**Kick-off: middleweight combat robot with a front spike arm**

A competition team needs one radio-controlled combat robot for its own entry. We build one a year. The budget is middling: good materials where they win fights, but no specially made motors or speed controllers.

It fights in three-minute matches on a flat steel floor with debris. It must attack by ramming with the spike and by swinging the spike round with the whole machine. An opponent coming from behind should ride up, not find a flat face. If thrown on its back, it must keep driving.

Targets:
- Class limit: 54.4 kg, ready to fight.
- Transport crate: 1,250 x 700 x 300 mm inside, aerial fitted.
- At least 10 km/h, and at least 100 rpm turning on the spot.
- Drive supply: 24 V, 2,600 W.
- Loads:
  - 10 kN along the arm at the spike's point
  - 2.5 kN sideways at the point
  - 3 kN upward on one wheel at landing
  - 2 kN on the tail from a climbing opponent
  - a wheel jammed at full power

The team keeps its radio: 75 MHz, two channels (throttle and steering), 4.8 V receiver. It also keeps its chargers: one for 24 V lead-acid at up to 4 A with a 5.5 x 2.5 mm barrel plug, and one for the 4.8 V radio pack with a 3.5 x 1.35 mm plug.

Event rules: drive power must be cut from outside with the machine closed, a light must show when it is live, and it must stop when the signal is lost. Charging must not need the machine opened.

In the pits, the arm, the batteries and any drive motor must each come out with hand tools, without dismantling the rest of the drive.

Processes and suppliers are open.

**Design reasoning**

**What the mass limit rules out**

At 54.4 kg, every extra function costs armour or battery. A motor of the size the drive needs weighs 3.8 kg, so a powered arm would take a 54 kg machine to 57.8 kg. A second pair of wheels adds 3.4 kg in tyres and rims alone. I therefore use two driven wheels and an unpowered arm. Driving the wheels against each other swings the spike.

The drive has to turn the robot freely, so the weight belongs on the axle. The two batteries, 12.4 kg together, stand on the axle line. One motor lies ahead of them and one behind. I estimate the centre of mass at 4 mm behind the axle, to be checked on scales.

**Fitting two motors across a 700 mm crate**

Each drive reaches 241 mm inward from its side wall: 71 mm of gearbox and flange, then a 170 mm motor. End to end, two drives need 482 mm. With 24 mm of walls and 105 mm of wheel each side, that makes 716 mm, which is too wide. Staggered fore and aft, the motors pass each other and the box is 356 mm wide. Both drives are the same unit, one turned half round, so one set of spares serves both.

**Twenty to one in two stages**

The bought 24 V motors give 2.3 N m at 4,800 rpm. On 260 mm tyres, 20:1 gives 240 rpm and 3.3 m/s. One stage with a 17-tooth pinion of module 1.5 would need a 510 mm gear, so I use two spur stages, 19:76 and 17:85.

Rated wheel torque is 2.3 x 20 x 0.91 = 42 N m. With 265 N on each tyre and a friction of 0.9, the tyres slip at 31 N m. Normal pushing therefore stays within the motor's rating.

A jammed wheel sees 167 N m at the controller's 200 A. That puts 2.6 kN on the axle gear's teeth, so the gears are case-hardened 16MnCr5. The pinion's tooth roots see 2,620 / (18 x 1.5 x 0.30) = 323 MPa, and the core yields near 600. The hub key bears 16.7 kN / (44 x 2.5 mm) = 152 MPa, under half the yield of key or hub.

For landings, the outer axle bearing sits out in a spigot near the wheel. A 3 kN landing loads it with 3 x 130 / 81.5 = 4.8 kN, against a rating of 7.8 kN. Cases and covers are milled from 6061, with their bearing seats and dowel features cut in one set-up. A lip seal keeps grease in and debris out.

**An arm that finds the floor either way up**

The hinge is 153 mm above the floor upright and about 116 mm when inverted. A rigid spike can touch the floor in only one of these attitudes. A free hinge lets the blade drop to the floor in both. A rubber buffer stops the arm when the robot is lifted, and the lid's edge stops it the other way.

The side blow sizes the arm. Where the sleeve ends, 335 mm from the point, a 25 x 25 x 4 tube sees 2,500 x 335 / 1,830 = 458 MPa. S355 would yield, so yoke, sleeve, tube and blade are 42CrMo4. This steel hardens beside a weld, so the arm is welded hot, then quenched and tempered as one. The blade is left at 45 HRC for its edge. The hinge end is tempered to 30 HRC, with a yield of about 700 MPa.

The same blow puts 1,038 N m / 94.4 mm = 11 kN on each bush. The hinge pin then bends with 124 N m. At 12 mm it would see about 730 MPa. Heat-treated 42CrMo4 bar of this size yields near 900 MPa, so such a pin would take a set at 2.5 x 900 / 730 = 3.1 kN, before the tube does. The pin is therefore 14 mm, at 730 x (12/14)^3 = 460 MPa. That leaves the yoke's eyes 4.5 mm thick round the bushes. The pin is still a spare to carry.

A 7075 bracket with three lugs holds the pin. Its bolts pass through the front wall to a steel backing plate.

**A steep tail, and something to stand on**

A 30 degree wedge would add about 210 mm and take the robot to 1,300 mm, past the crate. At 54 degrees it is still meant to turn an opponent upward, and it leaves room for the electronics. The wedge is 8 mm polycarbonate, which gives and springs back. A 16 x 25 mm brace sits 3 mm behind it.

An acetal skid carries the tail, with the wedge's lip 2.5 mm off the floor. Three castors catch the nose under braking. They normally hang 2 mm clear, so the tyres keep the weight. Upside down, the tyres stand 19 mm above the lid, and two ball units on the rear lid replace the skid. Two acetal runners at the front lid's edge then do the castors' work.

**A box for one build**

Flat plates suit a single machine. Base, lids and bulkhead are laser cut, the walls are milled with pockets, and rails and cage bars are sawn. Dowels locate the walls. Slots for each side wall's rear dowel, and for both of the front wall's, remove the need for matched spacing. The front wall is 20 mm 7075, pocketed to 6 mm behind the hinge.

**Power, radio and leads**

Two sealed 12 V 17 Ah blocks suit the team's charger. Three minutes at 110 A takes 5.5 Ah. Plus runs through a 125 A fuse and the main switch to a bus bar, in 10 mm2 cable. A hexagon key turns the switch through the left wall, and a lamp shows when the bars are live. Both charging sockets are reached through the same wall.

A small board mixes throttle and steering for two fan-cooled controllers. It falls to neutral without a signal. Controllers and bars ride on a rubber-mounted deck. The battery leads and the right motor's pair are clipped to the seam rail, and a loop lets the deck move. The aerial's lead runs near motor leads, so the motors carry suppression capacitors.

**Building it and opening it in the pits**

The deck is wired on the base first. Walls, bulkhead, gearboxes, battery cage and motors follow, then batteries, wedge, wheels, arm and lids.

A motor comes out with its pinion after one lid, four screws and two leads. The batteries leave through the front lid, after their leads and two clamp screws. The arm comes off by driving out a spring pin and tapping out the hinge pin.

**Check against the brief**

- **Mass:** estimated at 54.1 kg against 54.4. Leads, grease, a tail flap and debris covers may use all of the difference; to be weighed. If it is over, metal must come out of the side walls and bulkhead.
- **Crate:** met, about 1,090 x 625 x 261 mm with the aerial.
- **Speed:** met by gearing, 3.3 m/s or 11.8 km/h. **Turning:** 130 rpm by gearing; met.
- **Supply:** met, 2 x 55 A x 24 V = 2,640 W.
- **Three minutes:** 5.5 of 17 Ah. Capacity at this high current is to be tested.
- **10 kN ram:** under 80 MPa in the tube, against 700. The thin front wall is to be tested.
- **2.5 kN side blow:** tube and pin stay below yield. The bracket isn't shown: the 8.4 kN pull on an outer lug has to be worked through its 8 mm plate. The front wall is to be tested. By the same sums the tube starts to take a set at 700 x 1,830 / 335 = 3.8 kN, as it may against the arena wall at full spin, and the pin at 2.5 x 900 / 460 = 4.9 kN. The tube therefore bends before the pin, and the arm is the part to change. Whether the team will take that is still to be asked; if not, tube and pin must be thicker. A pin bent by a still harder blow will be hard to drive out.
- **3 kN landing:** met at the axle bearings. A flat landing also hits castors and skid; to be tested.
- **Jammed wheel:** gears and keys hold by calculation; to be tested.
- **2 kN on the tail:** the brace sees 98 MPa, against about 240 for 6061-T6. The plate away from the brace is to be tested. The 5 mm base over the skid has yet to be calculated.
- **Rear attack:** missed while braking or reversing hard. The slope is there, but the nose then rocks onto its castors and lifts the lip to about 7 mm. A centre of mass ahead of the axle would do so at rest, and the estimate leaves only 4 mm. The lip needs a loosely hinged flap that drops to the floor in both positions: a springy strip would prop up the tail, since only 530 N x 4 / 460 = 4.6 N holds the lip down. Its hinge, its fixing to the polycarbonate and its stops for a robot that is lifted or on its back have to be worked out. How the flap drags, wears and catches on debris in reverse is to be tested. So is whether a pushing opponent climbs 54 degrees; if not, the crate leaves 160 mm for a flatter slope.
- **Inverted driving:** to be tested. Hard braking or reversing can drop the nose, which would land on the front lid's 3.3 mm screw heads. It slides instead on two acetal runners 6 mm thick at the lid's front edge. At a steady speed they clear the floor by 6.6 mm, or about 3.7 on sagging tyres.
- **Both attacks:** met. At full spin the point moves at 8.6 m/s.
- **Signal loss:** provided for; to be tested with the wheels raised.
- **Outside switch, lamp and chargers:** met. **Radio:** fitted; range with both motors running is to be tested.
- **Debris:** the axles are sealed, but the base's 7 mm vent slots need mesh, and the 4 mm gaps behind the castors need covers. Neither is in the model yet.
- **Pit service:** met for the batteries and motors, and for the arm while its hinge pin is straight.
- **Budget:** not costed; parts and machining must be priced before release.

The model below still lacks the flap, the mesh and the castor covers. I won't release it without them, and all must be aboard when the robot is weighed.

design.py (build123d, millimetres) builds the pieces and their assembly, and ends with product, the parts list, where each made piece names the folder of its shop programs. Its other words: bodies: what moves as one, the first standing still; joins: how the copies of a body hold; joints: a tree, each at 0 in the pose drawn; stops: copies that meet at the end of a range; couples: gears, screws, belts and cables; rolls: how it runs on the floor; cables: drawn only; order: each copy with the way it comes from, and how far; show: about six seconds of the product at work; along: threaded on before the wire is fixed; bends: pressed aside as the other moves; yearly: how many are made in a year; spec: the ratings, loads, sizes and flows of such a product; drives: what moves each axis; tools: tool points with their payload. Part 1 of 4:

FILE: design.py
"""Middleweight combat robot: two driven wheels, a wedge tail and a hinged spike arm."""
from collections import namedtuple
from math import acos, asin, atan2, cos, degrees, dist, hypot, pi, radians, sin, tan

from build123d import *

# Body sizes run from the middle of the axle line: x forward, y left, z square to the base.

# ---- Stance
TYRE_R, TYRE_W, TRACK = 130, 86, 480
TYRE_SAG = 1.6  # under the robot's weight at 3.5 bar; the tyres are drawn round
PITCH = 3.7  # the nose is up while the tail rests on its skid, with the wedge's lip 2.5 off the floor
PITCH_SIN, PITCH_COS = sin(radians(PITCH)), cos(radians(PITCH))

# ---- Box
HALF_W, FRONT_X, SEAM_X, TAIL_X = 178, 220, -56, -302  # TAIL_X: the side walls' top rear corner
WALL_LOW, WALL_TOP = -93, 107
BASE_T, LID_T, WALL_T, FRONT_T, WEDGE_T = 5, 4, 12, 20, 8
WEDGE_ANGLE = 54
SEAM_GAP = 1
WALL_POCKET, FRONT_POCKET, RIM, RIB, POCKET_R, WALL_FILLET = 8, 14, 20, 18, 9, 6.5
POST_W, FRONT_SILL, WEDGE_MARGIN, AXLE_PAD, LEDGE_H = 24, 24, 34, 78, 14  # solid margins of the pocketed walls
BULKHEAD_X, BULKHEAD_T, BULKHEAD_RIM = -208, 12, 14
BULKHEAD_SIDE_Z, BULKHEAD_FOOT_Y = (-53, 67), 80
RAIL_W, RAIL_H, REAR_RAIL_X = 16, 20, -292
GROOVE, GROOVE_PLAY, GROOVE_R = 2, 0.2, 3  # the bulkhead and the rails are housed in the side walls
BASE_DOWEL_D, BASE_DOWEL_L, BASE_DOWEL_X, BASE_DOWEL_Y = 4, 12, (150, -385), 104
WALL_SLOT_L, WALL_SLOT_PLAY = 8, 0.05  # slots along each wall's foot take up the scatter in the dowels' spacing
ANGLE_LEG, ANGLE_T, ANGLE_FROM, ANGLE_TO, ANGLE_GAUGE = 30, 3, 17, 215, 17  # along the slope from its top
WEDGE_BOLTS = (30, 116, 202)
WEDGE_SCREWS = (52, 94, 138, 180)
BRACE_W, BRACE_H = 16, 25  # on the middle bolts, across the back of the wedge plate
FRONT_SCREW_Z = (38, 2, -70)
FRONT_LID_X, REAR_LID_X, LID_SCREW_Y = (210, 85, -42), (-70, -172, -276), 55
BASE_SCREW_X, BASE_SCREW_Y = (186, 40, -55, -150, -245, -340, -425), 74
VENT_SIZE, VENT_PITCH, VENT_SLOTS, VENTS_AT = (44, 7), 14, 4, ((168, -70), (-148, 70), (-300, -25))  # under each motor and the controllers
BALL_X, BALL_Y = -268, 139  # thrown on its back, the robot drives on its tyres and these balls, with the runners 6.6 off the floor
RUNNER_L, RUNNER_W, RUNNER_T, RUNNER_Y, RUNNER_BEVEL = 40, 70, 6, 110, 2  # at the front lid's edge, clear of the arm tube when it leans there
RUNNER_SCREW_X, RUNNER_PITCH, RUNNER_SUNK = 189, 44, 1.5  # behind the front wall, so that the screws' tips are free
RUNNER_X = FRONT_X - RUNNER_L / 2
BALL_D, BALL_TOP, BALL_CUP, BALL_CUP_H, BALL_FLANGE = 22, 27, 34, 18, 48
AERIAL_AT = (122, 79)
AERIAL_SWEEP = ((0, 0, 3), (12, -3, 46), (20, 7, 76), (24, 34, 112), (24, 61, 138), (20, 88, 161))  # forward, down, out

IN_W = HALF_W - WALL_T
WALL_Y = HALF_W - WALL_T / 2
FRONT_MID = FRONT_X - FRONT_T / 2
BASE_LOW = WALL_LOW - BASE_T
WALL_DOWEL_DEPTH = BASE_DOWEL_L - BASE_T + 1
LID_TOP = WALL_TOP + LID_T
RAIL_Z = WALL_TOP - RAIL_H / 2
SKIN_Y, GROOVE_Y = IN_W + WALL_POCKET, IN_W + GROOVE
WEDGE_SIN, WEDGE_COS = sin(radians(WEDGE_ANGLE)), cos(radians(WEDGE_ANGLE))
WEDGE_LENGTH = (WALL_TOP - BASE_LOW) / WEDGE_SIN
LID_BACK = TAIL_X - WEDGE_T / WEDGE_SIN

# ---- Underside
CASTOR_Y = 140
CASTOR_D, CASTOR_W, CASTOR_H, CASTOR_TRAIL = 38, 25, 48, 24  # a low, heavy pattern that swivels under the base
CASTOR_STEM, CASTOR_RACE, CASTOR_CROWN, CASTOR_T = 12, 32, 40, 3
CASTOR_SEAT_W, CASTOR_NOTCH = 34, 48  # the seats in the front wall are level with the floor, so the swivels stand upright
CASTOR_SWIVEL = (60, -90, 45)  # right, middle, left
BELLY_T, BELLY_SCREW_X = 18, 112
BELLY_END = ((88, 180), (106, 206), (124, 206), (137, 188))
SKID_FRONT, SKID_BACK, SKID_L, SKID_NOSE, SKID_WEAR, SKID_SCREW_Y = -350, -386, 180, 3, 2.5, (-70, 0, 70)  # SKID_WEAR: from the floor to the screws
SKID_X = (SKID_FRONT + SKID_BACK) / 2
CASTOR_GAP = 2  # under the castors while the robot rests on tyres and skid, so that worn or soft tyres keep the weight
CASTOR_LIFT = TYRE_SAG * (1 - FRONT_MID / SKID_FRONT) + CASTOR_GAP

# ---- Drive, in its own frame: z runs inward from the side wall along the axle, x toward the motor, y down
MODULE, BACKLASH = 1.5, 0.1
AXLE_TEETH, LAY_PINION_TEETH, LAY_TEETH, MOTOR_TEETH = 85, 17, 76, 19
LAY_X = MODULE * (AXLE_TEETH + LAY_PINION_TEETH) / 2
MOTOR_X = LAY_X + MODULE * (LAY_TEETH + MOTOR_TEETH) / 2
CASE_DISCS = ((0, 71.5), (LAY_X, 65), (MOTOR_X, 41))
CASE_WALL, CASE_FLOOR, CASE_SPLIT, CASE_TOP, CASE_FILLET = 3, 3, 34, 65, 6.5
CASE_BOSS, COVER_BOSS, COVER_FLOOR = 12, 50, 4  # the bearings lie flush with the bosses, all but the one in the spigot
AXLE_BOSS_R, COVER_BOSS_R, LAY_BOSS_R = 31, 27, 22
SPIGOT_D, SPIGOT_L, SPIGOT_PLAY = 60, 43, 0.06
AXLE_BEARING_Z = -33  # out in the spigot, near the wheel: a 3 kN landing puts 4.8 kN on it, and it is rated 7.8
CASE_EARS, CASE_EAR_R = ((122, 68), (-52, -62), (-52, 62)), 9
INNER_BOLT, FILLER_BOLT = (122, -44), (100, -15)  # the filler's hole also takes the grease gun
CASE_BOLTS = (*CASE_EARS, INNER_BOLT, FILLER_BOLT)
CASE_SCREWS, CASE_DOWELS, CASE_LUG_R = ((44, -62), (44, 62), (140, -39.5), (140, 39.5)), ((-74, 0), (182, 0)), 6.5
CASE_HEAD_D, CASE_COUNTERBORE, DOWEL_D, DOWEL_L = 9, 5.5, 5, 16
COVER_SLOT_L, COVER_SLOT_PLAY, COVER_DOWEL_DEPTH = 7, 0.02, DOWEL_L / 2 + 1  # the dowel by the axle locates the cover, and the other clocks it in a slot
FLANGE_T, FLANGE_SCREWS, FLANGE_EAR_R = 6, ((108, -40), (182, -34)), 8  # both within reach from above; the pilot and the saddle carry the motor
BEARINGS = {"6205": (25, 33.6, 52, 15), "6004": (20, 27, 42, 12), "6002": (15, 20.4, 32, 9)}  # bore, inner ring, outside, width
SEAL_D, SEAL_W, SEAL_Z, SEAL_LIP_D = 40, 7, -41, 28
AXLE_D, AXLE_JOURNAL, AXLE_COLLAR, AXLE_SEAT, AXLE_END = 20, 25, 30, 24, 61.5
LAY_D, LAY_COLLAR, LAY_SEAT, LAY_FROM, LAY_TO = 15, 20, 17, 3.5, 58.5
LAY_PINION_Z, LAY_PINION_W, PINION_Z, PINION_W = 13, 20, 34, 15
Key = namedtuple("Key", "w h length shaft_depth hub_depth z")  # DIN 6885 A; z: its middle
HUB_KEY, GEAR_KEY, LAY_KEY, MOTOR_KEY = Key(6, 6, 50, 3.5, 2.8, -72.5), Key(8, 7, 40, 4, 3.3, 10), Key(5, 5, 14, 3, 2.3, 40.5), Key(4, 4, 12, 2.5, 1.8, 42)
Gear = namedtuple("Gear", "teeth bore hub_d hub_z rim_z top recess_d hole_d hole_r key keys")  # hub and rim both end at the top, where the web lies
AXLE_GEAR = Gear(AXLE_TEETH, AXLE_SEAT, 38, -12, 14, 32, 115, 25, 40, GEAR_KEY, 1)
LAY_GEAR = Gear(LAY_TEETH, LAY_SEAT, 28, LAY_PINION_Z + LAY_PINION_W, 36, 48, 102, 20, 34, LAY_KEY, 2)
GEAR_WEB, GEAR_FILLET, GEAR_HOLES = 4, 1, 8
SPACER_PLAY, END_FLOAT = 0.1, 0.25  # each shaft floats this far between the shoulders of case and cover
MOTOR_D, MOTOR_L, MOTOR_PILOT, MOTOR_PILOT_L, MOTOR_PCD, MOTOR_SHAFT, MOTOR_SHOULDER = 79, 170, 38, 9, 58, 12, 15
MOTOR_POSTS, MOTOR_POST_Z, MOTOR_POST_H = 14, 130, 47.5
MOTOR_Z = CASE_TOP + FLANGE_T
SADDLE_Z, SADDLE_T, SADDLE_W, SADDLE_GAP, SADDLE_EAR, SADDLE_RING = 221, 12, 102, 1, 12, 6
SADDLE_SCREW, SADDLE_FOOT, SADDLE_WINDOW = 45, 36, (56, 36)
LEAD_IN, BEARING_PRESS, SEAT_PLAY, GEAR_PRESS, HUB_PLAY = 0.5, 0.012, 0.015, 0.02, 0.02  # m5 journals; the outer rings slide into H7 seats

# ---- Wheel
WHEEL_Z = IN_W - TRACK / 2
BEAD_R, BEAD_W, RIM_R, RIM_W, RIM_T = 50, 55, 62.5, 72, 2  # 4 inch bead seat
RIM_PCD, RIM_PILOT = 70, 40
TREAD_DEPTH, TREAD_PITCHES, TREAD_ROW, BLOCK_L, BLOCK_W, SHOULDER_RIB = 4.5, 32, 13.5, 19, 15, 6
FLANK_RINGS, FLANK_RING_D = ((78, 38.7), (102, 42.2)), 2.4  # the two beads round each sidewall: radius, and out from the middle
HUB_FROM, HUB_TO, HUB_D, HUB_FLANGE_D, HUB_FLANGE_T = -45, -101, 38, 88, 12
HUB_CAP_D, HUB_CAP_T = 34, 4
HUB_FACE = WHEEL_Z + RIM_T
AXLE_TIP = HUB_TO + 1

# ---- Arm hinge
HINGE_OUT, HINGE_Z, STOP_Z = 27, 7, -55
BRACKET_L, BRACKET_W, BRACKET_T, LUG_PITCH, LUG_T, LUG_W, LUG_R = 212, 34, 8, 62, 16, 30, 12
BRACKET_BOLT_Y, BRACKET_SCREW_Y = 93, 31
BUFFER_D, BUFFER_H, BUFFER_STUD, BUFFER_PLATE = 40, 30, 13, 2
BUFFER_OUT, BUFFER_TILT = 31, 35  # its seat on the stop bracket
BACKING_T, BACKING_EDGE, BACKING_WINDOW = 3, 13, (160, 34)
PIN_D, PIN_HEAD_D, PIN_HEAD_T, PIN_PLAY, PIN_END_PLAY = 14, 20, 6, 0.03, 0.3
PIN_PRESS, PIN_LAND = 0.04, 6  # only a land under the head is tight: a tap with a drift frees the arm
COLLAR_D, COLLAR_L, KEEPER_D, KEEPER_L = 24, 16, 5, 50
BUSH_D, BUSH_L, BUSH_FLANGE, BUSH_T = 16, 12, 22, 1
HINGE_X = FRONT_X + HINGE_OUT
LUG_OUT, LUG_TOP = LUG_PITCH + LUG_T / 2, HINGE_OUT + LUG_W / 2
PIN_L = 2 * LUG_OUT + COLLAR_L + 2

# ---- Arm, in its own frame: x runs from the hinge toward the tip
YOKE_T, YOKE_HALF, YOKE_R, YOKE_SLOT, YOKE_SLOT_END, YOKE_FILLET = 25, 52.7, 12, 18, 22, 6.5
YOKE_SHOULDER, YOKE_NECK = 12, 42  # where each ear's slope begins and ends
TUBE_VENT_D, SLEEVE_VENT_D = 6, 3  # through the yoke's stub, so that no hollow is shut in the furnace and the quench oil drains
TUBE, TUBE_R, TUBE_FROM, TUBE_TO, TUBE_MITRE = 25, 5, 60, 330, 50
SLEEVE, SLEEVE_R, SLEEVE_FROM, SLEEVE_TO = 30, 3, 46, 80
TUBE_WALL, SLEEVE_WALL, STUB_W = 4, 2, 24
SLEEVE_PLAY = SLEEVE - 2 * SLEEVE_WALL - TUBE  # it is welded lying against the underside, where the buffer bears
BLADE_T, CREASE, CREASE_R = 5, 8, 15  # each wing droops by CREASE
BLADE_NOTCH, BLADE_TIP = 244, 415
BLADE_EAR, BLADE_EAR_OUT, BLADE_WAIST, BLADE_JOWL, BLADE_CHEEK, BLADE_NOSE = (190, 85), (197, 96), (246, 101), (260, 111), (275, 111), (BLADE_TIP, 31)
SIDE_BEVEL, NOSE_BEVEL, BEVEL_LAND = 30, 20, 1  # on the underside, so that the flat top runs down to the floor
BLADE_HRC, ROOT_HRC = 45, 30  # the welded arm is tempered hard at the blade and tough at the hinge
CREASE_SIN, CREASE_COS = sin(radians(CREASE)), cos(radians(CREASE))
RIDGE = ((TUBE / 2 - TUBE_R) * (CREASE_SIN + CREASE_COS) + TUBE_R) / CREASE_COS  # both wings lie on the tube's corners
NOSE_LOW = RIDGE - BLADE_NOSE[1] * CREASE_SIN + (BLADE_T - BEVEL_LAND) * CREASE_COS
HINGE_HEIGHT = TYRE_R + HINGE_X * PITCH_SIN + HINGE_Z * PITCH_COS
DROOP = PITCH + degrees(asin(HINGE_HEIGHT / hypot(BLADE_TIP, NOSE_LOW)) + atan2(NOSE_LOW, BLADE_TIP))  # the nose lies on the floor
ARM_UP = DROOP + degrees(atan2(LID_TOP - HINGE_Z, -HINGE_OUT) - asin(TUBE / 2 / hypot(LID_TOP - HINGE_Z, HINGE_OUT)))  # from there to the edge of the lid
ARM_DOWN = 22.5  # the buffer takes the last 12 degrees, and is then squeezed by a quarter

# ---- Batteries
BATTERY_L, BATTERY_W, BATTERY_H, BATTERY_POST = 181, 76, 167, (24, 72)  # 12 V 17 Ah block
PAD_T, FOAM_T, PACKING_T, PACKING_GAP, PACKING_SIZE, LINER_L = 2, 10, 6, 4, (146, 12), 64
BAR_W, BAR_H, STOP_H, BAR_PIVOT, CAGE_SCREW_Y = 12, 20, 16, 6, 70  # BAR_PIVOT: from a top bar's underside to its end screws
CHEEK_T, CHEEK_L, CHEEK_WINDOW, CHEEK_BAND = 2, 190, (140, 48), 20
CLAMP_T, CLAMP_W, CLAMP_BAR, CLAMP_BACK, CLAMP_SCREW_Y = 4, 92, 22, -70, 35
BATTERY_Z = WALL_LOW + PAD_T
BATTERY_TOP = BATTERY_Z + BATTERY_H
CLAMP_Z = WALL_TOP - RAIL_H - CLAMP_T  # its rear end hooks under the seam rail, so the batteries come out by the front lid alone
BAR_X, CHEEK_Y = BATTERY_W + PACKING_GAP + BAR_W / 2, BATTERY_L / 2 + PACKING_GAP
BAR_Z = CLAMP_Z - BAR_H
CAGE_LEVELS = (WALL_LOW + STOP_H / 2, BAR_Z + BAR_PIVOT)
PACKING_LEVELS = (WALL_LOW + STOP_H - PACKING_SIZE[1] / 2, BAR_Z + PACKING_SIZE[1] / 2)

# ---- Electrics
STUD_D, STUD_H, SPRING_WASHER_T = 12, 3, 1  # the brass seat of every M6 terminal, and the washer under its screw
LUG_PALM, LUG_W6, LUG_L, LUG_TUBE = 2, 11, 21, 7.6
RING_PALM, RING_L, RING_TUBE = 0.8, 20, 4
LUG_RISER, BOOT_WALL, BOOT_GRIP, BOOT_SKIRT = 11, 1.2, 0.4, 3.5  # LUG_RISER: from the screw to an upright barrel
MOUNT_D, MOUNT_H, MOUNT_AT = 15, 15, ((-231, -107), (-231, 107), (-360, -107), (-360, 107))
MOUNT_THREAD, MOUNT_SUNK = 4, 0.5  # the lower screws lie this far under the surface
DECK_T, DECK_FRONT, DECK_BACK, DECK_HALF = 5, -220, -372, 135
DECK_Z = WALL_LOW + MOUNT_H
DECK_TOP = DECK_Z + DECK_T
ESC_X, ESC_Y, ESC_W, ESC_L, ESC_H, ESC_POSTS, ESC_HOLES, ESC_SOCKET = (-266, -332), -25, 60, 96, 15, (12, 38), (24, 20), (-23, 0, 30)
BUS_PITCH, BUS_L, BUS_W, BUS_HOLES = 33, 124, 16, 33
MINUS_AT, PLUS_AT = (-303.5, 86), (-287, 126)
SWITCH_AT, SWITCH_SIZE, SWITCH_POSTS, SWITCH_HOLES = (-251, 61), (48, 36, 27), 12, 17
FUSE_AT, FUSE_SIZE, FUSE_POSTS, FUSE_HOLES = (24, 86), (72, 26, 27), 25.5, 14  # beside the plus post
RADIO_SWITCH_AT, RADIO_SWITCH_SIZE, RADIO_SWITCH_HOLES, RADIO_JACK = (-256, 14), (52, 16, 16), 21, -10.5
MAIN_KEY_HEX, RADIO_KEY_HEX, KEY_TURN = 5, 2.5, 90  # both switches lie behind the wall, out of an opponent's reach
LAMP_AT, LAMP_FUSE_AT, LAMP_FUSE_SIZE, LAMP_FUSE_LEADS = (-232, -22), (-238, -53), (20, 36, 10), 7
CHARGER_AT, CHARGER_NECK, TAG_PITCH, TAG_H = (-262, -22), 14, 4, 4.5  # for a 5.5 x 2.5 barrel plug
MAIN_LEAD, MOTOR_LEAD, CHARGE_LEAD, THIN_LEAD = 7, 6, 2, 1.5
CLIP_Y, CLIP_REACH, CLIP_W, CLIP_TAB, CLIP_WALL = 119, 10, 12, 1.2, 2  # DIN 3016; CLIP_REACH: from the screw to the leads
PANEL_T, PANEL_W, PANEL_LOW, PANEL_TOP, PANEL_SCREWS = 3, 184, 24, 105, ((-70, 100), (70, 100), (0, 31))  # the radio hangs on the bulkhead, far from the wedge
RECEIVER_AT, RECEIVER_SIZE, PACK_AT, PACK_SIZE, TAPE_SIZE = (62, 60), (26, 46, 15), (-62, 61), (50, 57, 15), (22, 40, 1)
TIE_W, TIE_T, TIE_HEAD, TIE_PITCH = 4.8, 1.3, (8, 8, 5.6), 30
MIXER_AT, MIXER_SIZE, MIXER_HOLES, STANDOFF_H = (0, 66), (44, 60, 1.6), (36, 52), 10
MIXER_PLUGS = {"throttle": (-7, -23), "steering": (7, -23), "left": (15, -9), "right": (15, 7), "pack": (0, 24)}
PLUG_SIZE, PLUG_SEAT, PLUG_GRIP = (4, 9, 12), 6, 0.04

# ---- Screw standards
THREAD_PITCH = {3: 0.5, 4: 0.7, 5: 0.8, 6: 1, 8: 1.25, 10: 1.5}
TAP_DRILL = {3: 2.5, 4: 3.3, 5: 4.2, 6: 5, 8: 6.8, 10: 8.5}
CLEARANCE = {3: 3.4, 4: 4.5, 5: 5.5, 6: 6.6, 8: 9, 10: 11}
BUTTON_HEAD = {3: (5.7, 1.65, 2), 4: (7.6, 2.2, 2.5), 5: (9.5, 2.75, 3), 6: (10.5, 3.3, 4), 8: (14, 4.4, 5), 10: (17.5, 5.5, 6)}
LOCK_NUT = {5: (8, 4.7, 6.2), 6: (10, 5.2, 7), 8: (13, 6.8, 9.2), 10: (16, 8.4, 11.4)}
CLINCH_HOLE, CLINCH_SHANK, CLINCH_D, CLINCH_H = 8.7, 0.9, 11, 4  # self-clinching nut M6
WASHERS = {"Wedge washer": (8.4, 30, 1.5), "Wedge screw washer": (6.4, 18, 1.6), "Belly washer": (6.4, 18, 1.6), "Pinion washer": (4.3, 16, 1.2), "Deck washer": (4.3, 16, 1.5)}
WASHER_T = {name: size[2] for name, size in WASHERS.items()}
SINK, DRILL_POINT, REAM_STOCK, REAM_RUN_OUT = 2.24, 0.3, 0.2, 0.6

X, Y, Z = Vector(1, 0, 0), Vector(0, 1, 0), Vector(0, 0, 1)
UP, DOWN = (Align.CENTER, Align.CENTER, Align.MIN), (Align.CENTER, Align.CENTER, Align.MAX)
RIGHT, LEFT = SIDES = (-1, 1)


# ================================================================ Features that many pieces share
Drilling = namedtuple("Drilling", "at along d depth through tap tap_depth sink ream")


def plain(at, along, d, depth, through=True, sink=0, ream=False):
    return Drilling(Vector(at), Vector(along), d, depth, through, 0, 0, sink, ream)


def clear(at, along, m, depth):
    return plain(at, along, CLEARANCE[m], depth)


def sunk(at, along, m, depth):
    return plain(at, along, CLEARANCE[m], depth, sink=SINK * m)


def tapped(at, along, m, depth, through=False):
    return Drilling(Vector(at), Vector(along), TAP_DRILL[m], depth + (0 if through else 2.5 * THREAD_PITCH[m]), through, m, depth, 0, False)


def on(at, z=Z, x=None):
    """The place at a point whose z axis points along z."""
    z = Vector(z)
    return Location(Plane(Vector(at), x or (X if abs(z.X) < 1e-6 else Y), z))


def drill(holes):
    """Cuts the holes into the part that is being built."""
    for kind in dict.fromkeys(h[2:] for h in holes):
        d, depth, through, tap, tap_depth, sink, ream = kind
        r, mouth = (d - REAM_STOCK * ream) / 2, (tap or d) / 2
        outline = [(0, 0), (sink / 2, 0), (mouth, mouth - sink / 2)] if sink else [(0, 0), (mouth, 0)]
        if through:
            outline += [(mouth, -depth), (0, -depth)]
        else:
            sized, drilled = tap_depth or depth, depth + REAM_RUN_OUT * ream
            outline += ([(mouth, -sized), (r, -sized)] if tap or ream else []) + [(r, -drilled), (0, -drilled - DRILL_POINT * 2 * r)]
        tool = Solid.revolve(Face(Wire.make_polygon([(u, 0, v) for u, v in outline])), 360, Axis.Z)
        with Locations(*[on(h.at, -h.along) for h in holes if h[2:] == kind]):
            add(tool, mode=Mode.SUBTRACT)


def section(*points):
    """Half the section of a round piece, as (radius, z) points."""
    with BuildSketch(Plane.XZ) as half:
        Polygon(*points, align=None)
    return half.sketch


def round_corners(sketch, radius):
    """Fillets every sharp corner of the sketch that is being built."""
    def sharp(vertex):
        ways = [e % t for e in sketch.edges() for t in (0, 1) if (e @ t - Vector(vertex)).length < 1e-4]
        return abs(ways[0].dot(ways[1])) < 0.999
    fillet([v for v in sketch.vertices() if sharp(v)], radius)


def wrap(discs):
    """The outline that a band takes round discs (x, radius) in a row."""
    lean = [acos((r0 - r1) / (x1 - x0)) for (x0, r0), (x1, r1) in zip(discs, discs[1:])]
    turn = [pi, *lean, 0]
    with BuildSketch() as band:
        with BuildLine():
            for k, (x, r) in enumerate(discs):
                for side in SIDES:
                    rim = lambda a, x=x, r=r: (x + r * cos(a), side * r * sin(a))
                    ThreePointArc(rim(turn[k]), rim((turn[k] + turn[k + 1]) / 2), rim(turn[k + 1]))
                    if k < len(lean):
                        Line(rim(lean[k]), rim(lean[k], *discs[k + 1]))
        make_face()
    return band.sketch


def ring_of(count, radius, start=0):
    return [(radius * cos(radians(start + 360 * k / count)), radius * sin(radians(start + 360 * k / count))) for k in range(count)]


def slope_x(z, inset=0):
    """Where the side walls' sloping edge, moved in by inset, lies at height z."""
    return TAIL_X - (WALL_TOP - z) * WEDGE_COS / WEDGE_SIN + inset / WEDGE_SIN


def slope(along, inset=0, y=0):
    """The point so far down the sloping edge and so far inside it."""
    return Vector(TAIL_X - along * WEDGE_COS + inset * WEDGE_SIN, y, WALL_TOP - along * WEDGE_SIN - inset * WEDGE_COS)


# ================================================================ Box
def floor_z(x, above=0):
    """The z at which a point of the body lies so far above the floor."""
    return (above - TYRE_R - x * PITCH_SIN) / PITCH_COS


def castor_seats():
    return [Pos(FRONT_MID, y, floor_z(FRONT_MID, CASTOR_H + CASTOR_LIFT)) * Rot(0, PITCH, 0) for y in (-CASTOR_Y, 0, CASTOR_Y)]


def base_dowels():
    return [(x, s * WALL_Y) for s in SIDES for x in BASE_DOWEL_X] + [(FRONT_MID, s * BASE_DOWEL_Y) for s in SIDES]


def dowel_slots(spots, turn=0):
    """In the foot of a wall: each holds its dowel across the wall, and leaves it free along it."""
    with BuildSketch(Plane.XY.offset(WALL_LOW)) as slots, Locations(*spots):
        SlotOverall(WALL_SLOT_L, BASE_DOWEL_D + WALL_SLOT_PLAY, rotation=turn)
    return slots.sketch


def side_wall_slot(side):
    """For the rear dowel; the front one stands in a reamed hole."""
    return dowel_slots([(BASE_DOWEL_X[1], side * WALL_T / 2)])


def front_wall_slots():
    """For both dowels, since the side walls set it sideways."""
    return dowel_slots([(-FRONT_T / 2, s * BASE_DOWEL_Y) for s in SIDES], 90)


def gearbox_bolts(side):
    """(x, z) of the gearbox screws in a side wall: the right gearbox points forward, the left one back."""
    return [(-side * x, -y) for x, y in CASE_BOLTS]


def switch_screws(at, pitch):
    return [(at[0] + s * pitch, at[1]) for s in SIDES]


def side_wall_holes(side):
    """The wall's inner face is y = 0."""
    out, inward = side * WALL_T, -side * Y
    bolts = [(FRONT_MID, z) for z in FRONT_SCREW_Z] + gearbox_bolts(side) + [(p.X, p.Z) for p in (slope(a, ANGLE_GAUGE) for a in WEDGE_BOLTS)]
    holes = [clear((x, out, z), inward, 8, WALL_T) for x, z in bolts]
    flush = [(SEAM_X, RAIL_Z), (REAR_RAIL_X, RAIL_Z)] + [(BULKHEAD_X, z) for z in BULKHEAD_SIDE_Z]
    holes += [sunk((x, out, z), inward, 6, WALL_T) for x, z in flush]
    holes += [tapped((x, out / 2, WALL_TOP), -Z, 6, 14) for x in FRONT_LID_X + REAR_LID_X]
    holes += [tapped((x, out / 2, WALL_LOW), Z, m, 14) for m, xs in ((6, [BELLY_SCREW_X]), (5, BASE_SCREW_X)) for x in xs]
    holes += [plain((BASE_DOWEL_X[0], out / 2, WALL_LOW), Z, BASE_DOWEL_D, WALL_DOWEL_DEPTH, through=False, sink=BASE_DOWEL_D + 2 * LEAD_IN, ream=True)]
    if side == RIGHT:
        return holes + [clear((AERIAL_AT[0], out, AERIAL_AT[1]), inward, 6, WALL_T)]
    mounts = ((5, SWITCH_AT, SWITCH_HOLES), (5, FUSE_AT, FUSE_HOLES), (4, RADIO_SWITCH_AT, RADIO_SWITCH_HOLES))
    holes += [clear((x, out, z), inward, m, WALL_T) for m, at, pitch in mounts for x, z in switch_screws(at, pitch)]
    jack = (RADIO_SWITCH_AT[0] + RADIO_JACK, RADIO_SWITCH_AT[1])
    ports = ((SWITCH_AT, 12.2), (RADIO_SWITCH_AT, 6.2), (LAMP_AT, 12.2), (CHARGER_AT, 12.2), (jack, 9))  # two keys, the lamp and two chargers
    return holes + [plain((x, out, z), inward, d, WALL_T) for (x, z), d in ports]


def side_wall_pockets(side):
    low, high, front = WALL_LOW + RIM, WALL_TOP - RIM, FRONT_X - FRONT_T - 2
    (fore, _), (aft, _), *_, filler = gearbox_bolts(side)
    with BuildSketch(Plane.XZ) as pockets:
        Polygon((slope_x(low, WEDGE_MARGIN), low), (front, low), (front, high), (slope_x(high, WEDGE_MARGIN), high), align=None)
        with Locations(*[(x, (low + high) / 2) for x in (BULKHEAD_X, fore, aft)]):
            Rectangle(RIB, WALL_TOP - WALL_LOW, mode=Mode.SUBTRACT)
        for (x, z), rib, width in (((0, 0), aft, AXLE_PAD), (filler, fore, RIM)):
            with Locations((x, z)):
                Circle(width / 2, mode=Mode.SUBTRACT)
            with Locations(((x + rib) / 2, z)):
                Rectangle(abs(x - rib), width, mode=Mode.SUBTRACT)
        with Locations((aft, high)):  # a ledge under the seam rail, and behind the fuse
            Rectangle(aft - SEAM_X + RIM, 2 * LEDGE_H, align=(Align.MAX, Align.CENTER), mode=Mode.SUBTRACT)
        round_corners(pockets, WALL_FILLET)
    return pockets.sketch


def side_wall_grooves():
    """The housings of the bulkhead and the rails; they run out past the wall's edges."""
    width, ledge, corner = RAIL_W + GROOVE_PLAY, WALL_TOP - RAIL_H, 0.7 * GROOVE_R
    with BuildSketch(Plane.XZ) as grooves:
        with Locations((BULKHEAD_X, (WALL_TOP + WALL_LOW) / 2)):
            RectangleRounded(BULKHEAD_T + GROOVE_PLAY, WALL_TOP - WALL_LOW + 4 * GROOVE_R, GROOVE_R)
        for x in (SEAM_X, REAR_RAIL_X):
            with Locations((x, ledge)):
                RectangleRounded(width, RAIL_H + 2 * GROOVE_R, GROOVE_R, align=(Align.CENTER, Align.MIN))
            with Locations(*[(x + s * (width / 2 - corner), ledge + corner) for s in SIDES]):  # room for the rail's square corners
                Circle(GROOVE_R)
    return grooves.sketch


def side_wall(side):
    with BuildPart() as wall:
        with BuildSketch(Plane.XZ):
            Polygon((slope_x(WALL_LOW), WALL_LOW), (FRONT_X, WALL_LOW), (FRONT_X, WALL_TOP), (TAIL_X, WALL_TOP), align=None)
            Circle(SPIGOT_D / 2, mode=Mode.SUBTRACT)
        extrude(amount=WALL_T, dir=side * Y)
        chamfer(wall.edges().filter_by(GeomType.CIRCLE).sort_by(Axis.Y)[0 if side == LEFT else -1], LEAD_IN)
        extrude(side_wall_pockets(side), amount=WALL_POCKET, dir=side * Y, mode=Mode.SUBTRACT)
        extrude(side_wall_grooves(), amount=GROOVE, dir=side * Y, mode=Mode.SUBTRACT)
        extrude(side_wall_slot(side), amount=WALL_DOWEL_DEPTH, mode=Mode.SUBTRACT)
        chamfer(wall.edges(Select.LAST).group_by(Axis.Z)[0], LEAD_IN)
        drill(side_wall_holes(side))
    return wall.part


def make_right_wall():
    return side_wall(RIGHT)


def make_left_wall():
    return side_wall(LEFT)


def bracket_fixings():
    """(y, thread) of the four fixings of a hinge bracket."""
    return [(s * y, m) for y, m in ((BRACKET_BOLT_Y, 10), (BRACKET_SCREW_Y, 8)) for s in SIDES]


def front_wall_holes():
    """The wall's front face is x = 0."""
    mid = -FRONT_T / 2
    holes = [clear((0, y, z), -X, m, FRONT_T) for z in (HINGE_Z, STOP_Z) for y, m in bracket_fixings()]
    holes += [tapped((mid, s * IN_W, z), -s * Y, 8, 15) for s in SIDES for z in FRONT_SCREW_Z]
    holes += [tapped((mid, s * LID_SCREW_Y, WALL_TOP), -Z, 6, 14) for s in SIDES]
    holes += [tapped((mid, s * BASE_SCREW_Y, WALL_LOW), Z, 5, 14) for s in SIDES]
    return holes + [tapped(seat.position - X * FRONT_X, Plane(seat).z_dir, 10, CASTOR_STEM + 2.5) for seat in castor_seats()]


def make_front_wall():
    with BuildPart() as wall:
        with BuildSketch(Plane.YZ), Locations((0, WALL_LOW)):
            Rectangle(2 * IN_W, WALL_TOP - WALL_LOW, align=(Align.CENTER, Align.MIN))
        extrude(amount=-FRONT_T)
        with BuildSketch(Plane.YZ.offset(-FRONT_T)), Locations((0, WALL_LOW + FRONT_SILL)):
            RectangleRounded(2 * (IN_W - POST_W), WALL_TOP - WALL_LOW - RIM - FRONT_SILL, POCKET_R, align=(Align.CENTER, Align.MIN))
        extrude(amount=FRONT_POCKET, mode=Mode.SUBTRACT)
        extrude(front_wall_slots(), amount=WALL_DOWEL_DEPTH, mode=Mode.SUBTRACT)
        chamfer(wall.edges(Select.LAST).group_by(Axis.Z)[0], LEAD_IN)
        with Locations(*[Pos(-FRONT_X, 0, 0) * seat for seat in castor_seats()]):
            Box(2 * FRONT_T, CASTOR_SEAT_W, FRONT_SILL, align=DOWN, mode=Mode.SUBTRACT)
        drill(front_wall_holes())
    return wall.part


def saddle_feet():
    return [(-s * MOTOR_X + u * SADDLE_FOOT, s * (IN_W - SADDLE_Z - SADDLE_T / 2)) for s in SIDES for u in SIDES]


def base_screws():
    """(x, y) of the screws that lie flush in the underside."""
    return {"walls": [(x, s * WALL_Y) for s in SIDES for x in BASE_SCREW_X] + [(FRONT_MID, s * BASE_SCREW_Y) for s in SIDES],
            "bulkhead": [(BULKHEAD_X, s * BULKHEAD_FOOT_Y) for s in SIDES],
            "saddles": saddle_feet(),
            "cage": [(u * BAR_X, v * CAGE_SCREW_Y) for u in SIDES for v in SIDES]}


def base_holes():
    holes = [sunk((x, y, 0), Z, 6 if use == "cage" else 5, BASE_T) for use, spots in base_screws().items() for x, y in spots]
    holes += [plain((x, y, 0), Z, CLEARANCE[4], BASE_T, sink=SINK * 4 + 2 * MOUNT_SUNK) for x, y in MOUNT_AT]
    holes += [plain((SKID_X, y, 0), Z, CLINCH_HOLE, BASE_T) for y in SKID_SCREW_Y]
    holes += [plain((x, y, 0), Z, BASE_DOWEL_D, BASE_T, ream=True) for x, y in base_dowels()]
    return holes + [clear((BELLY_SCREW_X, s * WALL_Y, 0), Z, 6, BASE_T) for s in SIDES]


def plate(back, front, thickness, holes):
    with BuildPart() as sheet:
        with BuildSketch(), Locations(((back + front) / 2, 0)):
            Rectangle(front - back, 2 * HALF_W)
        extrude(amount=thickness)
        drill(holes)
    return sheet.part


def make_base():
    with BuildPart() as base:
        add(plate(slope_x(WALL_LOW), FRONT_X, BASE_T, base_holes()))
        with BuildSketch(), Locations(*VENTS_AT), GridLocations(1, VENT_PITCH, 1, VENT_SLOTS):
            SlotOverall(*VENT_SIZE)
        extrude(amount=BASE_T, mode=Mode.SUBTRACT)
        with BuildSketch(), Locations(*[(FRONT_X, seat.position.Y) for seat in castor_seats()]):
            SlotCenterToCenter(FRONT_T, CASTOR_NOTCH)
        extrude(amount=BASE_T, mode=Mode.SUBTRACT)
    return base.part


def lid_screws(xs, rail_x):
    return [(x, s * WALL_Y) for s in SIDES for x in xs] + [(rail_x, s * LID_SCREW_Y) for s in SIDES]


def runner_screws():
    return [(RUNNER_SCREW_X, s * RUNNER_Y + u * RUNNER_PITCH / 2) for s in SIDES for u in SIDES]


def make_front_lid():
    holes = [clear((x, y, 0), Z, 6, LID_T) for x, y in lid_screws(FRONT_LID_X, FRONT_MID)]
    return plate(SEAM_X + SEAM_GAP / 2, FRONT_X, LID_T, holes + [tapped((x, y, 0), Z, 4, LID_T, through=True) for x, y in runner_screws()])


def lid_runner_holes():
    return [plain((RUNNER_SCREW_X - RUNNER_X, u * RUNNER_PITCH / 2, RUNNER_T), -Z, CLEARANCE[4], RUNNER_T, sink=SINK * 4 + 2 * RUNNER_SUNK) for u in SIDES]


def make_lid_runner():
    """With the robot on its back, the nose slides on two of these when it drops."""
    with BuildPart() as runner:
        Box(RUNNER_L, RUNNER_W, RUNNER_T, align=UP)
        chamfer(runner.edges().group_by(Axis.Z)[-1], RUNNER_BEVEL)
        drill(lid_runner_holes())
    return runner.part


def make_rear_lid():
    holes = [clear((x, y, 0), Z, 6, LID_T) for x, y in lid_screws(REAR_LID_X, REAR_RAIL_X)]
    return plate(LID_BACK, SEAM_X - SEAM_GAP / 2, LID_T, holes + [clear((BALL_X, s * BALL_Y, 0), Z, 8, LID_T) for s in SIDES])


def wedge_plate_holes():
    """x runs down the slope, the inner face is z = 0."""
    return [clear((a, s * (IN_W - ANGLE_GAUGE), WEDGE_T), -Z, 6, WEDGE_T) for s in SIDES for a in WEDGE_SCREWS]


def make_wedge_plate():
    shift = WEDGE_T * WEDGE_COS / WEDGE_SIN  # both ends are cut parallel to the base
    with BuildPart() as wedge:
        with BuildSketch(Plane.XZ):
            Polygon((0, 0), (WEDGE_LENGTH, 0), (WEDGE_LENGTH + shift, WEDGE_T), (shift, WEDGE_T), align=None)
        extrude(amount=HALF_W, both=True)
        drill(wedge_plate_holes())
    return wedge.part


ANGLE_MID = (ANGLE_FROM + ANGLE_TO) / 2


def wedge_angle_holes():
    holes = [clear((a - ANGLE_MID, 0, ANGLE_GAUGE), Y, 8, ANGLE_T) for a in WEDGE_BOLTS]
    return holes + [plain((a - ANGLE_MID, ANGLE_GAUGE, 0), Z, CLINCH_HOLE, ANGLE_T) for a in WEDGE_SCREWS]


def make_wedge_angle():
    with BuildPart() as angle:
        with BuildSketch(Plane.YZ):
            Rectangle(ANGLE_LEG, ANGLE_T, align=Align.MIN)
            Rectangle(ANGLE_T, ANGLE_LEG, align=Align.MIN)
        extrude(amount=(ANGLE_TO - ANGLE_FROM) / 2, both=True)
        drill(wedge_angle_holes())
    return angle.part


BRACE_HOLES = [tapped((0, s * (IN_W - ANGLE_T), ANGLE_GAUGE), -s * Y, 8, 16) for s in SIDES]


def make_wedge_brace():
    """The wedge plate's inner face is z = 0. The brace lies on both angles, and the plate comes onto it after bending by their thickness."""
    with BuildPart() as brace:
        with Locations((0, 0, ANGLE_T)):
            Box(BRACE_W, 2 * (IN_W - ANGLE_T), BRACE_H, align=UP)
        drill(BRACE_HOLES)
    return brace.part


def bulkhead_holes():
    """Lying flat: x across the robot, y up."""
    holes = [tapped((s * GROOVE_Y, z, BULKHEAD_T / 2), -s * X, 6, BULKHEAD_RIM + GROOVE, through=True) for s in SIDES for z in BULKHEAD_SIDE_Z]
    holes += [tapped((u, z, 0), Z, 4, BULKHEAD_T, through=True) for u, z in PANEL_SCREWS]
    return holes + [tapped((s * BULKHEAD_FOOT_Y, WALL_LOW, BULKHEAD_T / 2), Y, 5, BULKHEAD_RIM, through=True) for s in SIDES]


def make_bulkhead():
    height, window = WALL_TOP - WALL_LOW, IN_W - 1.5 * BULKHEAD_RIM
    with BuildPart() as bulkhead:
        with BuildSketch(), Locations((0, WALL_LOW + height / 2)):
            Rectangle(2 * GROOVE_Y, height)
            with GridLocations(window + BULKHEAD_RIM, 1, 2, 1):
                RectangleRounded(window, height - 2 * BULKHEAD_RIM, RIM, mode=Mode.SUBTRACT)
        extrude(amount=BULKHEAD_T)
        drill(bulkhead_holes())
    return bulkhead.part


RAIL_END_HOLES = [tapped((0, s * GROOVE_Y, 0), -s * Y, 6, 17) for s in SIDES]
SEAM_RAIL_HOLES = RAIL_END_HOLES + [sunk((0, s * CLIP_Y, RAIL_H / 2), -Z, 5, RAIL_H) for s in SIDES]
REAR_RAIL_HOLES = RAIL_END_HOLES + [tapped((0, s * LID_SCREW_Y, RAIL_H / 2), -Z, 6, RAIL_H, through=True) for s in SIDES]


def rail(holes):
    with BuildPart() as bar:
        Box(RAIL_W, 2 * GROOVE_Y, RAIL_H)
        drill(holes)
    return bar.part


def make_seam_rail():
    return rail(SEAM_RAIL_HOLES)


def make_rear_rail():
    return rail(REAR_RAIL_HOLES)


def belly_board_holes():
    return [clear((BELLY_SCREW_X, s * WALL_Y, 0), Z, 6, BELLY_T) for s in SIDES]


def make_belly_board():
    """A fender across the underside, just ahead of the tyres."""
    with BuildPart() as board:
        with BuildSketch():
            Polygon(*[(x, -y) for x, y in BELLY_END], *BELLY_END[::-1], align=None)
        extrude(amount=BELLY_T)
        drill(belly_board_holes())
    return board.part


SKID_TOP = BASE_LOW - floor_z(SKID_X, SKID_WEAR)  # from the screw heads up to the base


def skid_section():
    """(x, z) from the middle of its top: the sole lies flat on the floor, with a nose each way."""
    sole = [(SKID_BACK, SKID_NOSE), (SKID_BACK + SKID_NOSE, 0), (SKID_FRONT - SKID_NOSE, 0), (SKID_FRONT, SKID_NOSE)]
    return [(SKID_FRONT - SKID_X, 0), (SKID_BACK - SKID_X, 0)] + [(x - SKID_X, floor_z(x, above) - BASE_LOW) for x, above in sole]


def skid_holes():
    deep = SKID_WEAR + 1
    return [plain((0, y, -SKID_TOP - deep), Z, CLEARANCE[6], SKID_TOP + deep, sink=SINK * 6 + 2 * deep) for y in SKID_SCREW_Y]


def make_skid():
    with BuildPart() as skid:
        with BuildSketch(Plane.XZ):
            Polygon(*skid_section(), align=None)
        extrude(amount=SKID_L / 2, both=True)
        drill(skid_holes())
    return skid.part


# ================================================================ Gearbox
def web(start, end, radius):
    """A round-ended bar between two points."""
    with BuildSketch() as bar:
        SlotCenterPoint((Vector(start) + Vector(end)) / 2, end, 2 * radius)
    return bar.sketch


def case_outline(ears=(), ear_r=0):
    with BuildSketch() as outline:
        add(wrap(CASE_DISCS))
        for ear in ears:
            x, _ = min(CASE_DISCS, key=lambda disc: dist(ear, (disc[0], 0)) - disc[1])
            add(web((x, 0), ear, ear_r))
        with Locations(CASE_DOWELS[0]):
            Circle(CASE_LUG_R)
        round_corners(outline, CASE_EAR_R)
    return outline.sketch


def cover_outline():
    return case_outline(FLANGE_SCREWS[1:], FLANGE_EAR_R)


def case_cavity(*bosses):
    """The room for the gears; with bosses, the lightening well round them."""
    with BuildSketch() as cavity:
        add(wrap([(x, r - CASE_WALL) for x, r in CASE_DISCS]))
        with Locations(*CASE_SCREWS, CASE_DOWELS[1]):
            Circle(CASE_LUG_R, mode=Mode.SUBTRACT)
        for boss in bosses:
            add(boss, mode=Mode.SUBTRACT)
        round_corners(cavity, CASE_FILLET)
    return cavity.sketch


def case_well():
    return case_cavity(wrap(((0, AXLE_BOSS_R), (LAY_X, LAY_BOSS_R))), web((LAY_X, 0), FILLER_BOLT, CASE_EAR_R), web(CASE_SCREWS[2], INNER_BOLT, CASE_EAR_R))


def cover_well():
    x, y = FLANGE_SCREWS[0]
    return case_cavity(wrap(((0, COVER_BOSS_R), (LAY_X, LAY_BOSS_R))), web((x - y / 3, 2 * y), (x, y), FLANGE_EAR_R))


def relief(bearing):
    """The shoulder's inside diameter: it bears on the outer ring only."""
    _, inner, outside, _ = BEARINGS[bearing]
    return (inner + outside) / 2


def seat_d(bearing):
    return BEARINGS[bearing][2] + SEAT_PLAY


def cover_shoulder(bearing):
    return COVER_BOSS + BEARINGS[bearing][3] + END_FLOAT


LAY_BEARING_Z = CASE_BOSS - BEARINGS["6002"][3]


def seat(bearing, face, shoulder):
    """A bearing seat that goes in from a face: lead-in, bore, shoulder and relief for the inner ring."""
    r, free, way = seat_d(bearing) / 2, relief(bearing) / 2, 1 if shoulder > face else -1
    return [(0, face), (r + LEAD_IN, face), (r, face + way * LEAD_IN), (r, shoulder), (free, shoulder), (free, shoulder + way), (0, shoulder + way)]


def gear_case_holes():
    holes = [tapped((x, y, 0), Z, 8, CASE_BOSS, through=True) for x, y in CASE_BOLTS]
    holes += [clear((x, y, 0), Z, 5, CASE_SPLIT) for x, y in CASE_SCREWS]
    return holes + [plain((x, y, CASE_SPLIT), -Z, DOWEL_D, DOWEL_L / 2, through=False, ream=True) for x, y in CASE_DOWELS]


def make_gear_case():
    with BuildPart() as case:
        extrude(case_outline(), amount=CASE_SPLIT)
        extrude(case_outline(CASE_EARS, CASE_EAR_R), amount=CASE_BOSS)
        Cylinder((SPIGOT_D - SPIGOT_PLAY) / 2, SPIGOT_L, align=DOWN)
        chamfer(case.edges().group_by(Axis.Z)[0], LEAD_IN)
        with BuildSketch(Plane.XY.offset(CASE_BOSS)):
            add(case_cavity())
        extrude(amount=CASE_SPLIT, mode=Mode.SUBTRACT)
        with BuildSketch(Plane.XY.offset(CASE_FLOOR)):
            add(case_well())
        extrude(amount=CASE_BOSS - CASE_FLOOR, mode=Mode.SUBTRACT)
        r, lip = SEAL_D / 2, SEAL_LIP_D / 2
        seal = [(r + LEAD_IN, AXLE_BEARING_Z), (r, AXLE_BEARING_Z - LEAD_IN), (r, SEAL_Z), (lip, SEAL_Z), (lip, -SPIGOT_L), (0, -SPIGOT_L)]
        revolve(section(*seat("6205", CASE_BOSS, AXLE_BEARING_Z)[:4], *seal), mode=Mode.SUBTRACT)
        revolve(Pos(LAY_X, 0) * section(*seat("6002", CASE_BOSS, LAY_BEARING_Z)), Axis((LAY_X, 0, 0), Z), mode=Mode.SUBTRACT)
        drill(gear_case_holes())
        with Locations(*CASE_SCREWS):
            Cylinder(CASE_HEAD_D / 2, CASE_COUNTERBORE, align=UP, mode=Mode.SUBTRACT)
    return case.part


def gear_cover_holes():
    holes = [tapped((x, y, CASE_SPLIT), Z, 5, 13) for x, y in CASE_SCREWS]
    holes += [plain((*CASE_DOWELS[0], CASE_SPLIT), Z, DOWEL_D, COVER_DOWEL_DEPTH, through=False, ream=True)]
    inner, outer = FLANGE_SCREWS
    return holes + [tapped((*inner, CASE_TOP), -Z, 6, CASE_TOP - COVER_BOSS, through=True), tapped((*outer, CASE_TOP), -Z, 6, 14)]


def cover_slot():
    """For the dowel beyond the motor; it points at the other one."""
    with BuildSketch(Plane.XY.offset(CASE_SPLIT)) as slot, Locations(CASE_DOWELS[1]):
        SlotOverall(COVER_SLOT_L, DOWEL_D + COVER_SLOT_PLAY)
    return slot.sketch


def make_gear_cover():
    with BuildPart() as cover:
        with BuildSketch(Plane.XY.offset(CASE_SPLIT)):
            add(cover_outline())
        extrude(amount=CASE_TOP - CASE_SPLIT)
        with BuildSketch(Plane.XY.offset(CASE_SPLIT)):
            add(case_cavity())
        extrude(amount=COVER_BOSS - CASE_SPLIT, mode=Mode.SUBTRACT)
        with BuildSketch(Plane.XY.offset(COVER_BOSS)):
            add(cover_well())
        extrude(amount=CASE_TOP - COVER_FLOOR - COVER_BOSS, mode=Mode.SUBTRACT)
        extrude(cover_slot(), amount=COVER_DOWEL_DEPTH, mode=Mode.SUBTRACT)
        chamfer(cover.edges(Select.LAST).group_by(Axis.Z)[0], LEAD_IN)
        for x, bearing in ((0, "6004"), (LAY_X, "6002")):
            revolve(Pos(x, 0) * section(*seat(bearing, COVER_BOSS, cover_shoulder(bearing))), Axis((x, 0, 0), Z), mode=Mode.SUBTRACT)
        drill([plain((MOTOR_X, 0, CASE_TOP), -Z, MOTOR_PILOT, COVER_FLOOR, sink=MOTOR_PILOT + 2 * LEAD_IN)] + gear_cover_holes())
    return cover.part


MOTOR_SCREWS = [(MOTOR_X + x, y) for x, y in ring_of(4, MOTOR_PCD / 2, 45)]


def motor_flange_holes():
    return [sunk((x, y, 0), Z, 6, FLANGE_T) for x, y in MOTOR_SCREWS] + [clear((x, y, 0), Z, 6, FLANGE_T) for x, y in FLANGE_SCREWS]

def make_motor_flange():
    """It stays on the motor, which comes out of the shut gearbox with its pinion."""
    with BuildPart() as flange:
        with BuildSketch() as outline:
            with Locations((MOTOR_X, 0)):
                Circle(MOTOR_D / 2)
            for ear in FLANGE_SCREWS:
                add(web((MOTOR_X, 0), ear, FLANGE_EAR_R + 2))
            round_corners(outline, FLANGE_EAR_R)
            with Locations((MOTOR_X, 0)):
                Circle((MOTOR_PILOT + 0.4) / 2, mode=Mode.SUBTRACT)
        extrude(amount=FLANGE_T)
        drill(motor_flange_holes())
    return flange.part


def teeth(count):
    """A 20 degree involute gear, with a tooth on +x."""
    pitch_r = MODULE * count / 2
    base, tip, root = pitch_r * cos(radians(20)), pitch_r + MODULE, pitch_r - 1.25 * MODULE
    involute = lambda r: tan(acos(base / r)) - acos(base / r)
    half = lambda r: (pi * MODULE / 2 - BACKLASH) / (2 * pitch_r) + involute(pitch_r) - involute(max(r, base))
    at = lambda r, a: Vector(r * cos(a), r * sin(a))
    start, step, edges = max(base, root), 2 * pi / count, []
    for a in (k * step for k in range(count)):
        for side in SIDES:
            edges.append(Edge.make_three_point_arc(*[at(r, a + side * half(r)) for r in (start, (start + tip) / 2, tip)]))
            if base > root:
                edges.append(Edge.make_line(at(root, a + side * half(base)), at(base, a + side * half(base))))
        edges.append(Edge.make_three_point_arc(at(tip, a - half(tip)), at(tip, a), at(tip, a + half(tip))))
        edges.append(Edge.make_three_point_arc(at(root, a + half(root)), at(root, a + step / 2), at(root, a + step - half(root))))
    face = Face(Wire(edges))
    return face if face.normal_at().Z > 0 else -face


def tip_r(count):
    return MODULE * (count / 2 + 1)


def keyed_bore(d, key, low, high, keys=1):
    """Cuts a bore with lead-ins and its broached keyways, the first on +x."""
    r = d / 2
    revolve(section((0, low), (r + LEAD_IN, low), (r, low + LEAD_IN), (r, high - LEAD_IN), (r + LEAD_IN, high), (0, high)), mode=Mode.SUBTRACT)
    with Locations((0, 0, low)), PolarLocations(0, keys):
        Box(r + key.hub_depth, key.w, high - low, align=(Align.MIN, Align.CENTER, Align.MIN), mode=Mode.SUBTRACT)


def key_place(d, key):
    return on((d / 2 - key.shaft_depth, 0, key.z), X, Z)


def keyway_sketch(d, key):
    with BuildSketch(Plane(key_place(d, key))) as slot:
        SlotOverall(key.length, key.w)
    return slot.sketch


def axle_profile():
    stub, r, journal, gear = (AXLE_D - HUB_PLAY) / 2, (AXLE_D + BEARING_PRESS) / 2, (AXLE_JOURNAL + BEARING_PRESS) / 2, (AXLE_SEAT + GEAR_PRESS) / 2
    collar, shoulder = AXLE_COLLAR / 2, AXLE_BEARING_Z + BEARINGS["6205"][3]
    return [(stub - 1, AXLE_TIP), (stub, AXLE_TIP + 1), (stub, HUB_FROM), (journal - 1, HUB_FROM), (journal, HUB_FROM + 3), (journal, shoulder), (collar, shoulder),
            (collar, AXLE_GEAR.hub_z), (gear, AXLE_GEAR.hub_z), (gear, AXLE_GEAR.top - LEAD_IN), (gear - LEAD_IN, AXLE_GEAR.top), (r, AXLE_GEAR.top), (r, AXLE_END - 1), (r - 1, AXLE_END)]


AXLE_HOLE = tapped((0, 0, AXLE_TIP), Z, 8, 18)


def make_axle():
    with BuildPart() as axle:
        revolve(section((0, AXLE_TIP), *axle_profile(), (0, AXLE_END)))
        for d, key in ((AXLE_D, HUB_KEY), (AXLE_SEAT, GEAR_KEY)):
            extrude(keyway_sketch(d, key), amount=key.h, mode=Mode.SUBTRACT)
        drill([AXLE_HOLE])
    return axle.part


def gear_holes(gear):
    return [plain((x, y, gear.top), -Z, gear.hole_d, GEAR_WEB) for x, y in ring_of(GEAR_HOLES, gear.hole_r, 180 / GEAR_HOLES)]


def dished_gear(gear):
    with BuildPart() as wheel:
        extrude(Pos(0, 0, gear.rim_z) * teeth(gear.teeth), amount=gear.top - gear.rim_z)
        with Locations((0, 0, gear.top - GEAR_WEB)):
            Cylinder(gear.recess_d / 2, gear.top - gear.rim_z, align=DOWN, mode=Mode.SUBTRACT)
        with Locations((0, 0, gear.hub_z)):
            Cylinder(gear.hub_d / 2, gear.top - gear.hub_z, align=UP)
        fillet(wheel.edges().filter_by_position(Axis.Z, gear.top - GEAR_WEB - 0.1, gear.top - GEAR_WEB + 0.1).filter_by(GeomType.CIRCLE), GEAR_FILLET)
        keyed_bore(gear.bore, gear.key, gear.hub_z, gear.top, gear.keys)
        drill(gear_holes(gear))
    return wheel.part


def make_axle_gear():
    return dished_gear(AXLE_GEAR)


def layshaft_profile():
    r, collar, gear = (LAY_D + BEARING_PRESS) / 2, LAY_COLLAR / 2, (LAY_SEAT + GEAR_PRESS) / 2
    return [(r - LEAD_IN, LAY_FROM), (r, LAY_FROM + LEAD_IN), (r, CASE_BOSS), (collar, CASE_BOSS), (collar, LAY_GEAR.hub_z), (gear, LAY_GEAR.hub_z),
            (gear, LAY_GEAR.top - 0.3), (gear - 0.3, LAY_GEAR.top), (r, LAY_GEAR.top), (r, LAY_TO - LEAD_IN), (r - LEAD_IN, LAY_TO)]


LAY_KEY_TURNS = [Rot(0, 0, 360 * k / LAY_GEAR.keys) for k in range(LAY_GEAR.keys)]


def make_layshaft():
    with BuildPart() as shaft:
        revolve(section((0, LAY_FROM), *layshaft_profile(), (0, LAY_TO)))
        extrude(Pos(0, 0, LAY_PINION_Z) * teeth(LAY_PINION_TEETH), amount=LAY_PINION_W)
        for turn in LAY_KEY_TURNS:
            extrude(turn * keyway_sketch(LAY_SEAT, LAY_KEY), amount=LAY_KEY.h, mode=Mode.SUBTRACT)
    return shaft.part


def make_lay_gear():
    return dished_gear(LAY_GEAR)


def make_motor_pinion():
    with BuildPart() as pinion:
        extrude(Pos(0, 0, PINION_Z) * teeth(MOTOR_TEETH), amount=PINION_W)
        keyed_bore(MOTOR_SHAFT, MOTOR_KEY, PINION_Z, PINION_Z + PINION_W)
    return pinion.part


def ring(bore, outside, height):
    with BuildPart() as part:
        with BuildSketch():
            Circle(outside / 2)
            Circle(bore / 2, mode=Mode.SUBTRACT)
        extrude(amount=height)
    return part.part


AXLE_SPACER, LAY_SPACER = (AXLE_D + SPACER_PLAY, 26.5, COVER_BOSS - AXLE_GEAR.top), (LAY_D + SPACER_PLAY, LAY_COLLAR, COVER_BOSS - LAY_GEAR.top)  # bore, outside, length


def make_axle_spacer():
    return ring(*AXLE_SPACER)


def make_lay_spacer():
    return ring(*LAY_SPACER)


def hub_holes():
    return [tapped((x, y, HUB_FACE), Z, 8, HUB_FLANGE_T, through=True) for x, y in ring_of(4, RIM_PCD / 2, 45)]


def hub_profile():
    pilot, flange, back = RIM_PILOT / 2 - 0.1, HUB_FLANGE_D / 2, HUB_FACE + HUB_FLANGE_T
    return [(pilot - 1, HUB_TO), (pilot, HUB_TO + 1), (pilot, HUB_FACE), (flange - 1, HUB_FACE), (flange, HUB_FACE + 1), (flange, back - 1), (flange - 1, back),
            (HUB_D / 2 + 3, back), (HUB_D / 2, back + 3), (HUB_D / 2, HUB_FROM - 1), (HUB_D / 2 - 1, HUB_FROM)]


def make_hub():
    with BuildPart() as hub:
        revolve(section((0, HUB_TO), *hub_profile(), (0, HUB_FROM)))
        keyed_bore(AXLE_D, HUB_KEY, HUB_TO, HUB_FROM)
        drill(hub_holes())
    return hub.part


def make_hub_cap():
    return ring(CLEARANCE[8], HUB_CAP_D, HUB_CAP_T)


def saddle_holes():
    """About the motor's axis, y up."""
    holes = [tapped((s * SADDLE_SCREW, -SADDLE_GAP, SADDLE_T / 2), -Y, 5, 14) for s in SIDES]
    return holes + [tapped((s * SADDLE_FOOT, WALL_LOW, SADDLE_T / 2), Y, 5, 14) for s in SIDES]


def make_saddle():
    with BuildPart() as saddle:
        with BuildSketch():
            with Locations((0, WALL_LOW)):
                Rectangle(SADDLE_W, -WALL_LOW - SADDLE_GAP, align=(Align.CENTER, Align.MIN))
            Circle(MOTOR_D / 2, mode=Mode.SUBTRACT)
            with Locations((0, (WALL_LOW - MOTOR_D / 2) / 2)):
                RectangleRounded(*SADDLE_WINDOW, POCKET_R, mode=Mode.SUBTRACT)
        extrude(amount=SADDLE_T)
        drill(saddle_holes())
    return saddle.part


def saddle_cap_holes():
    return [clear((s * SADDLE_SCREW, SADDLE_GAP, SADDLE_T / 2), Y, 5, 2 * SADDLE_EAR) for s in SIDES]
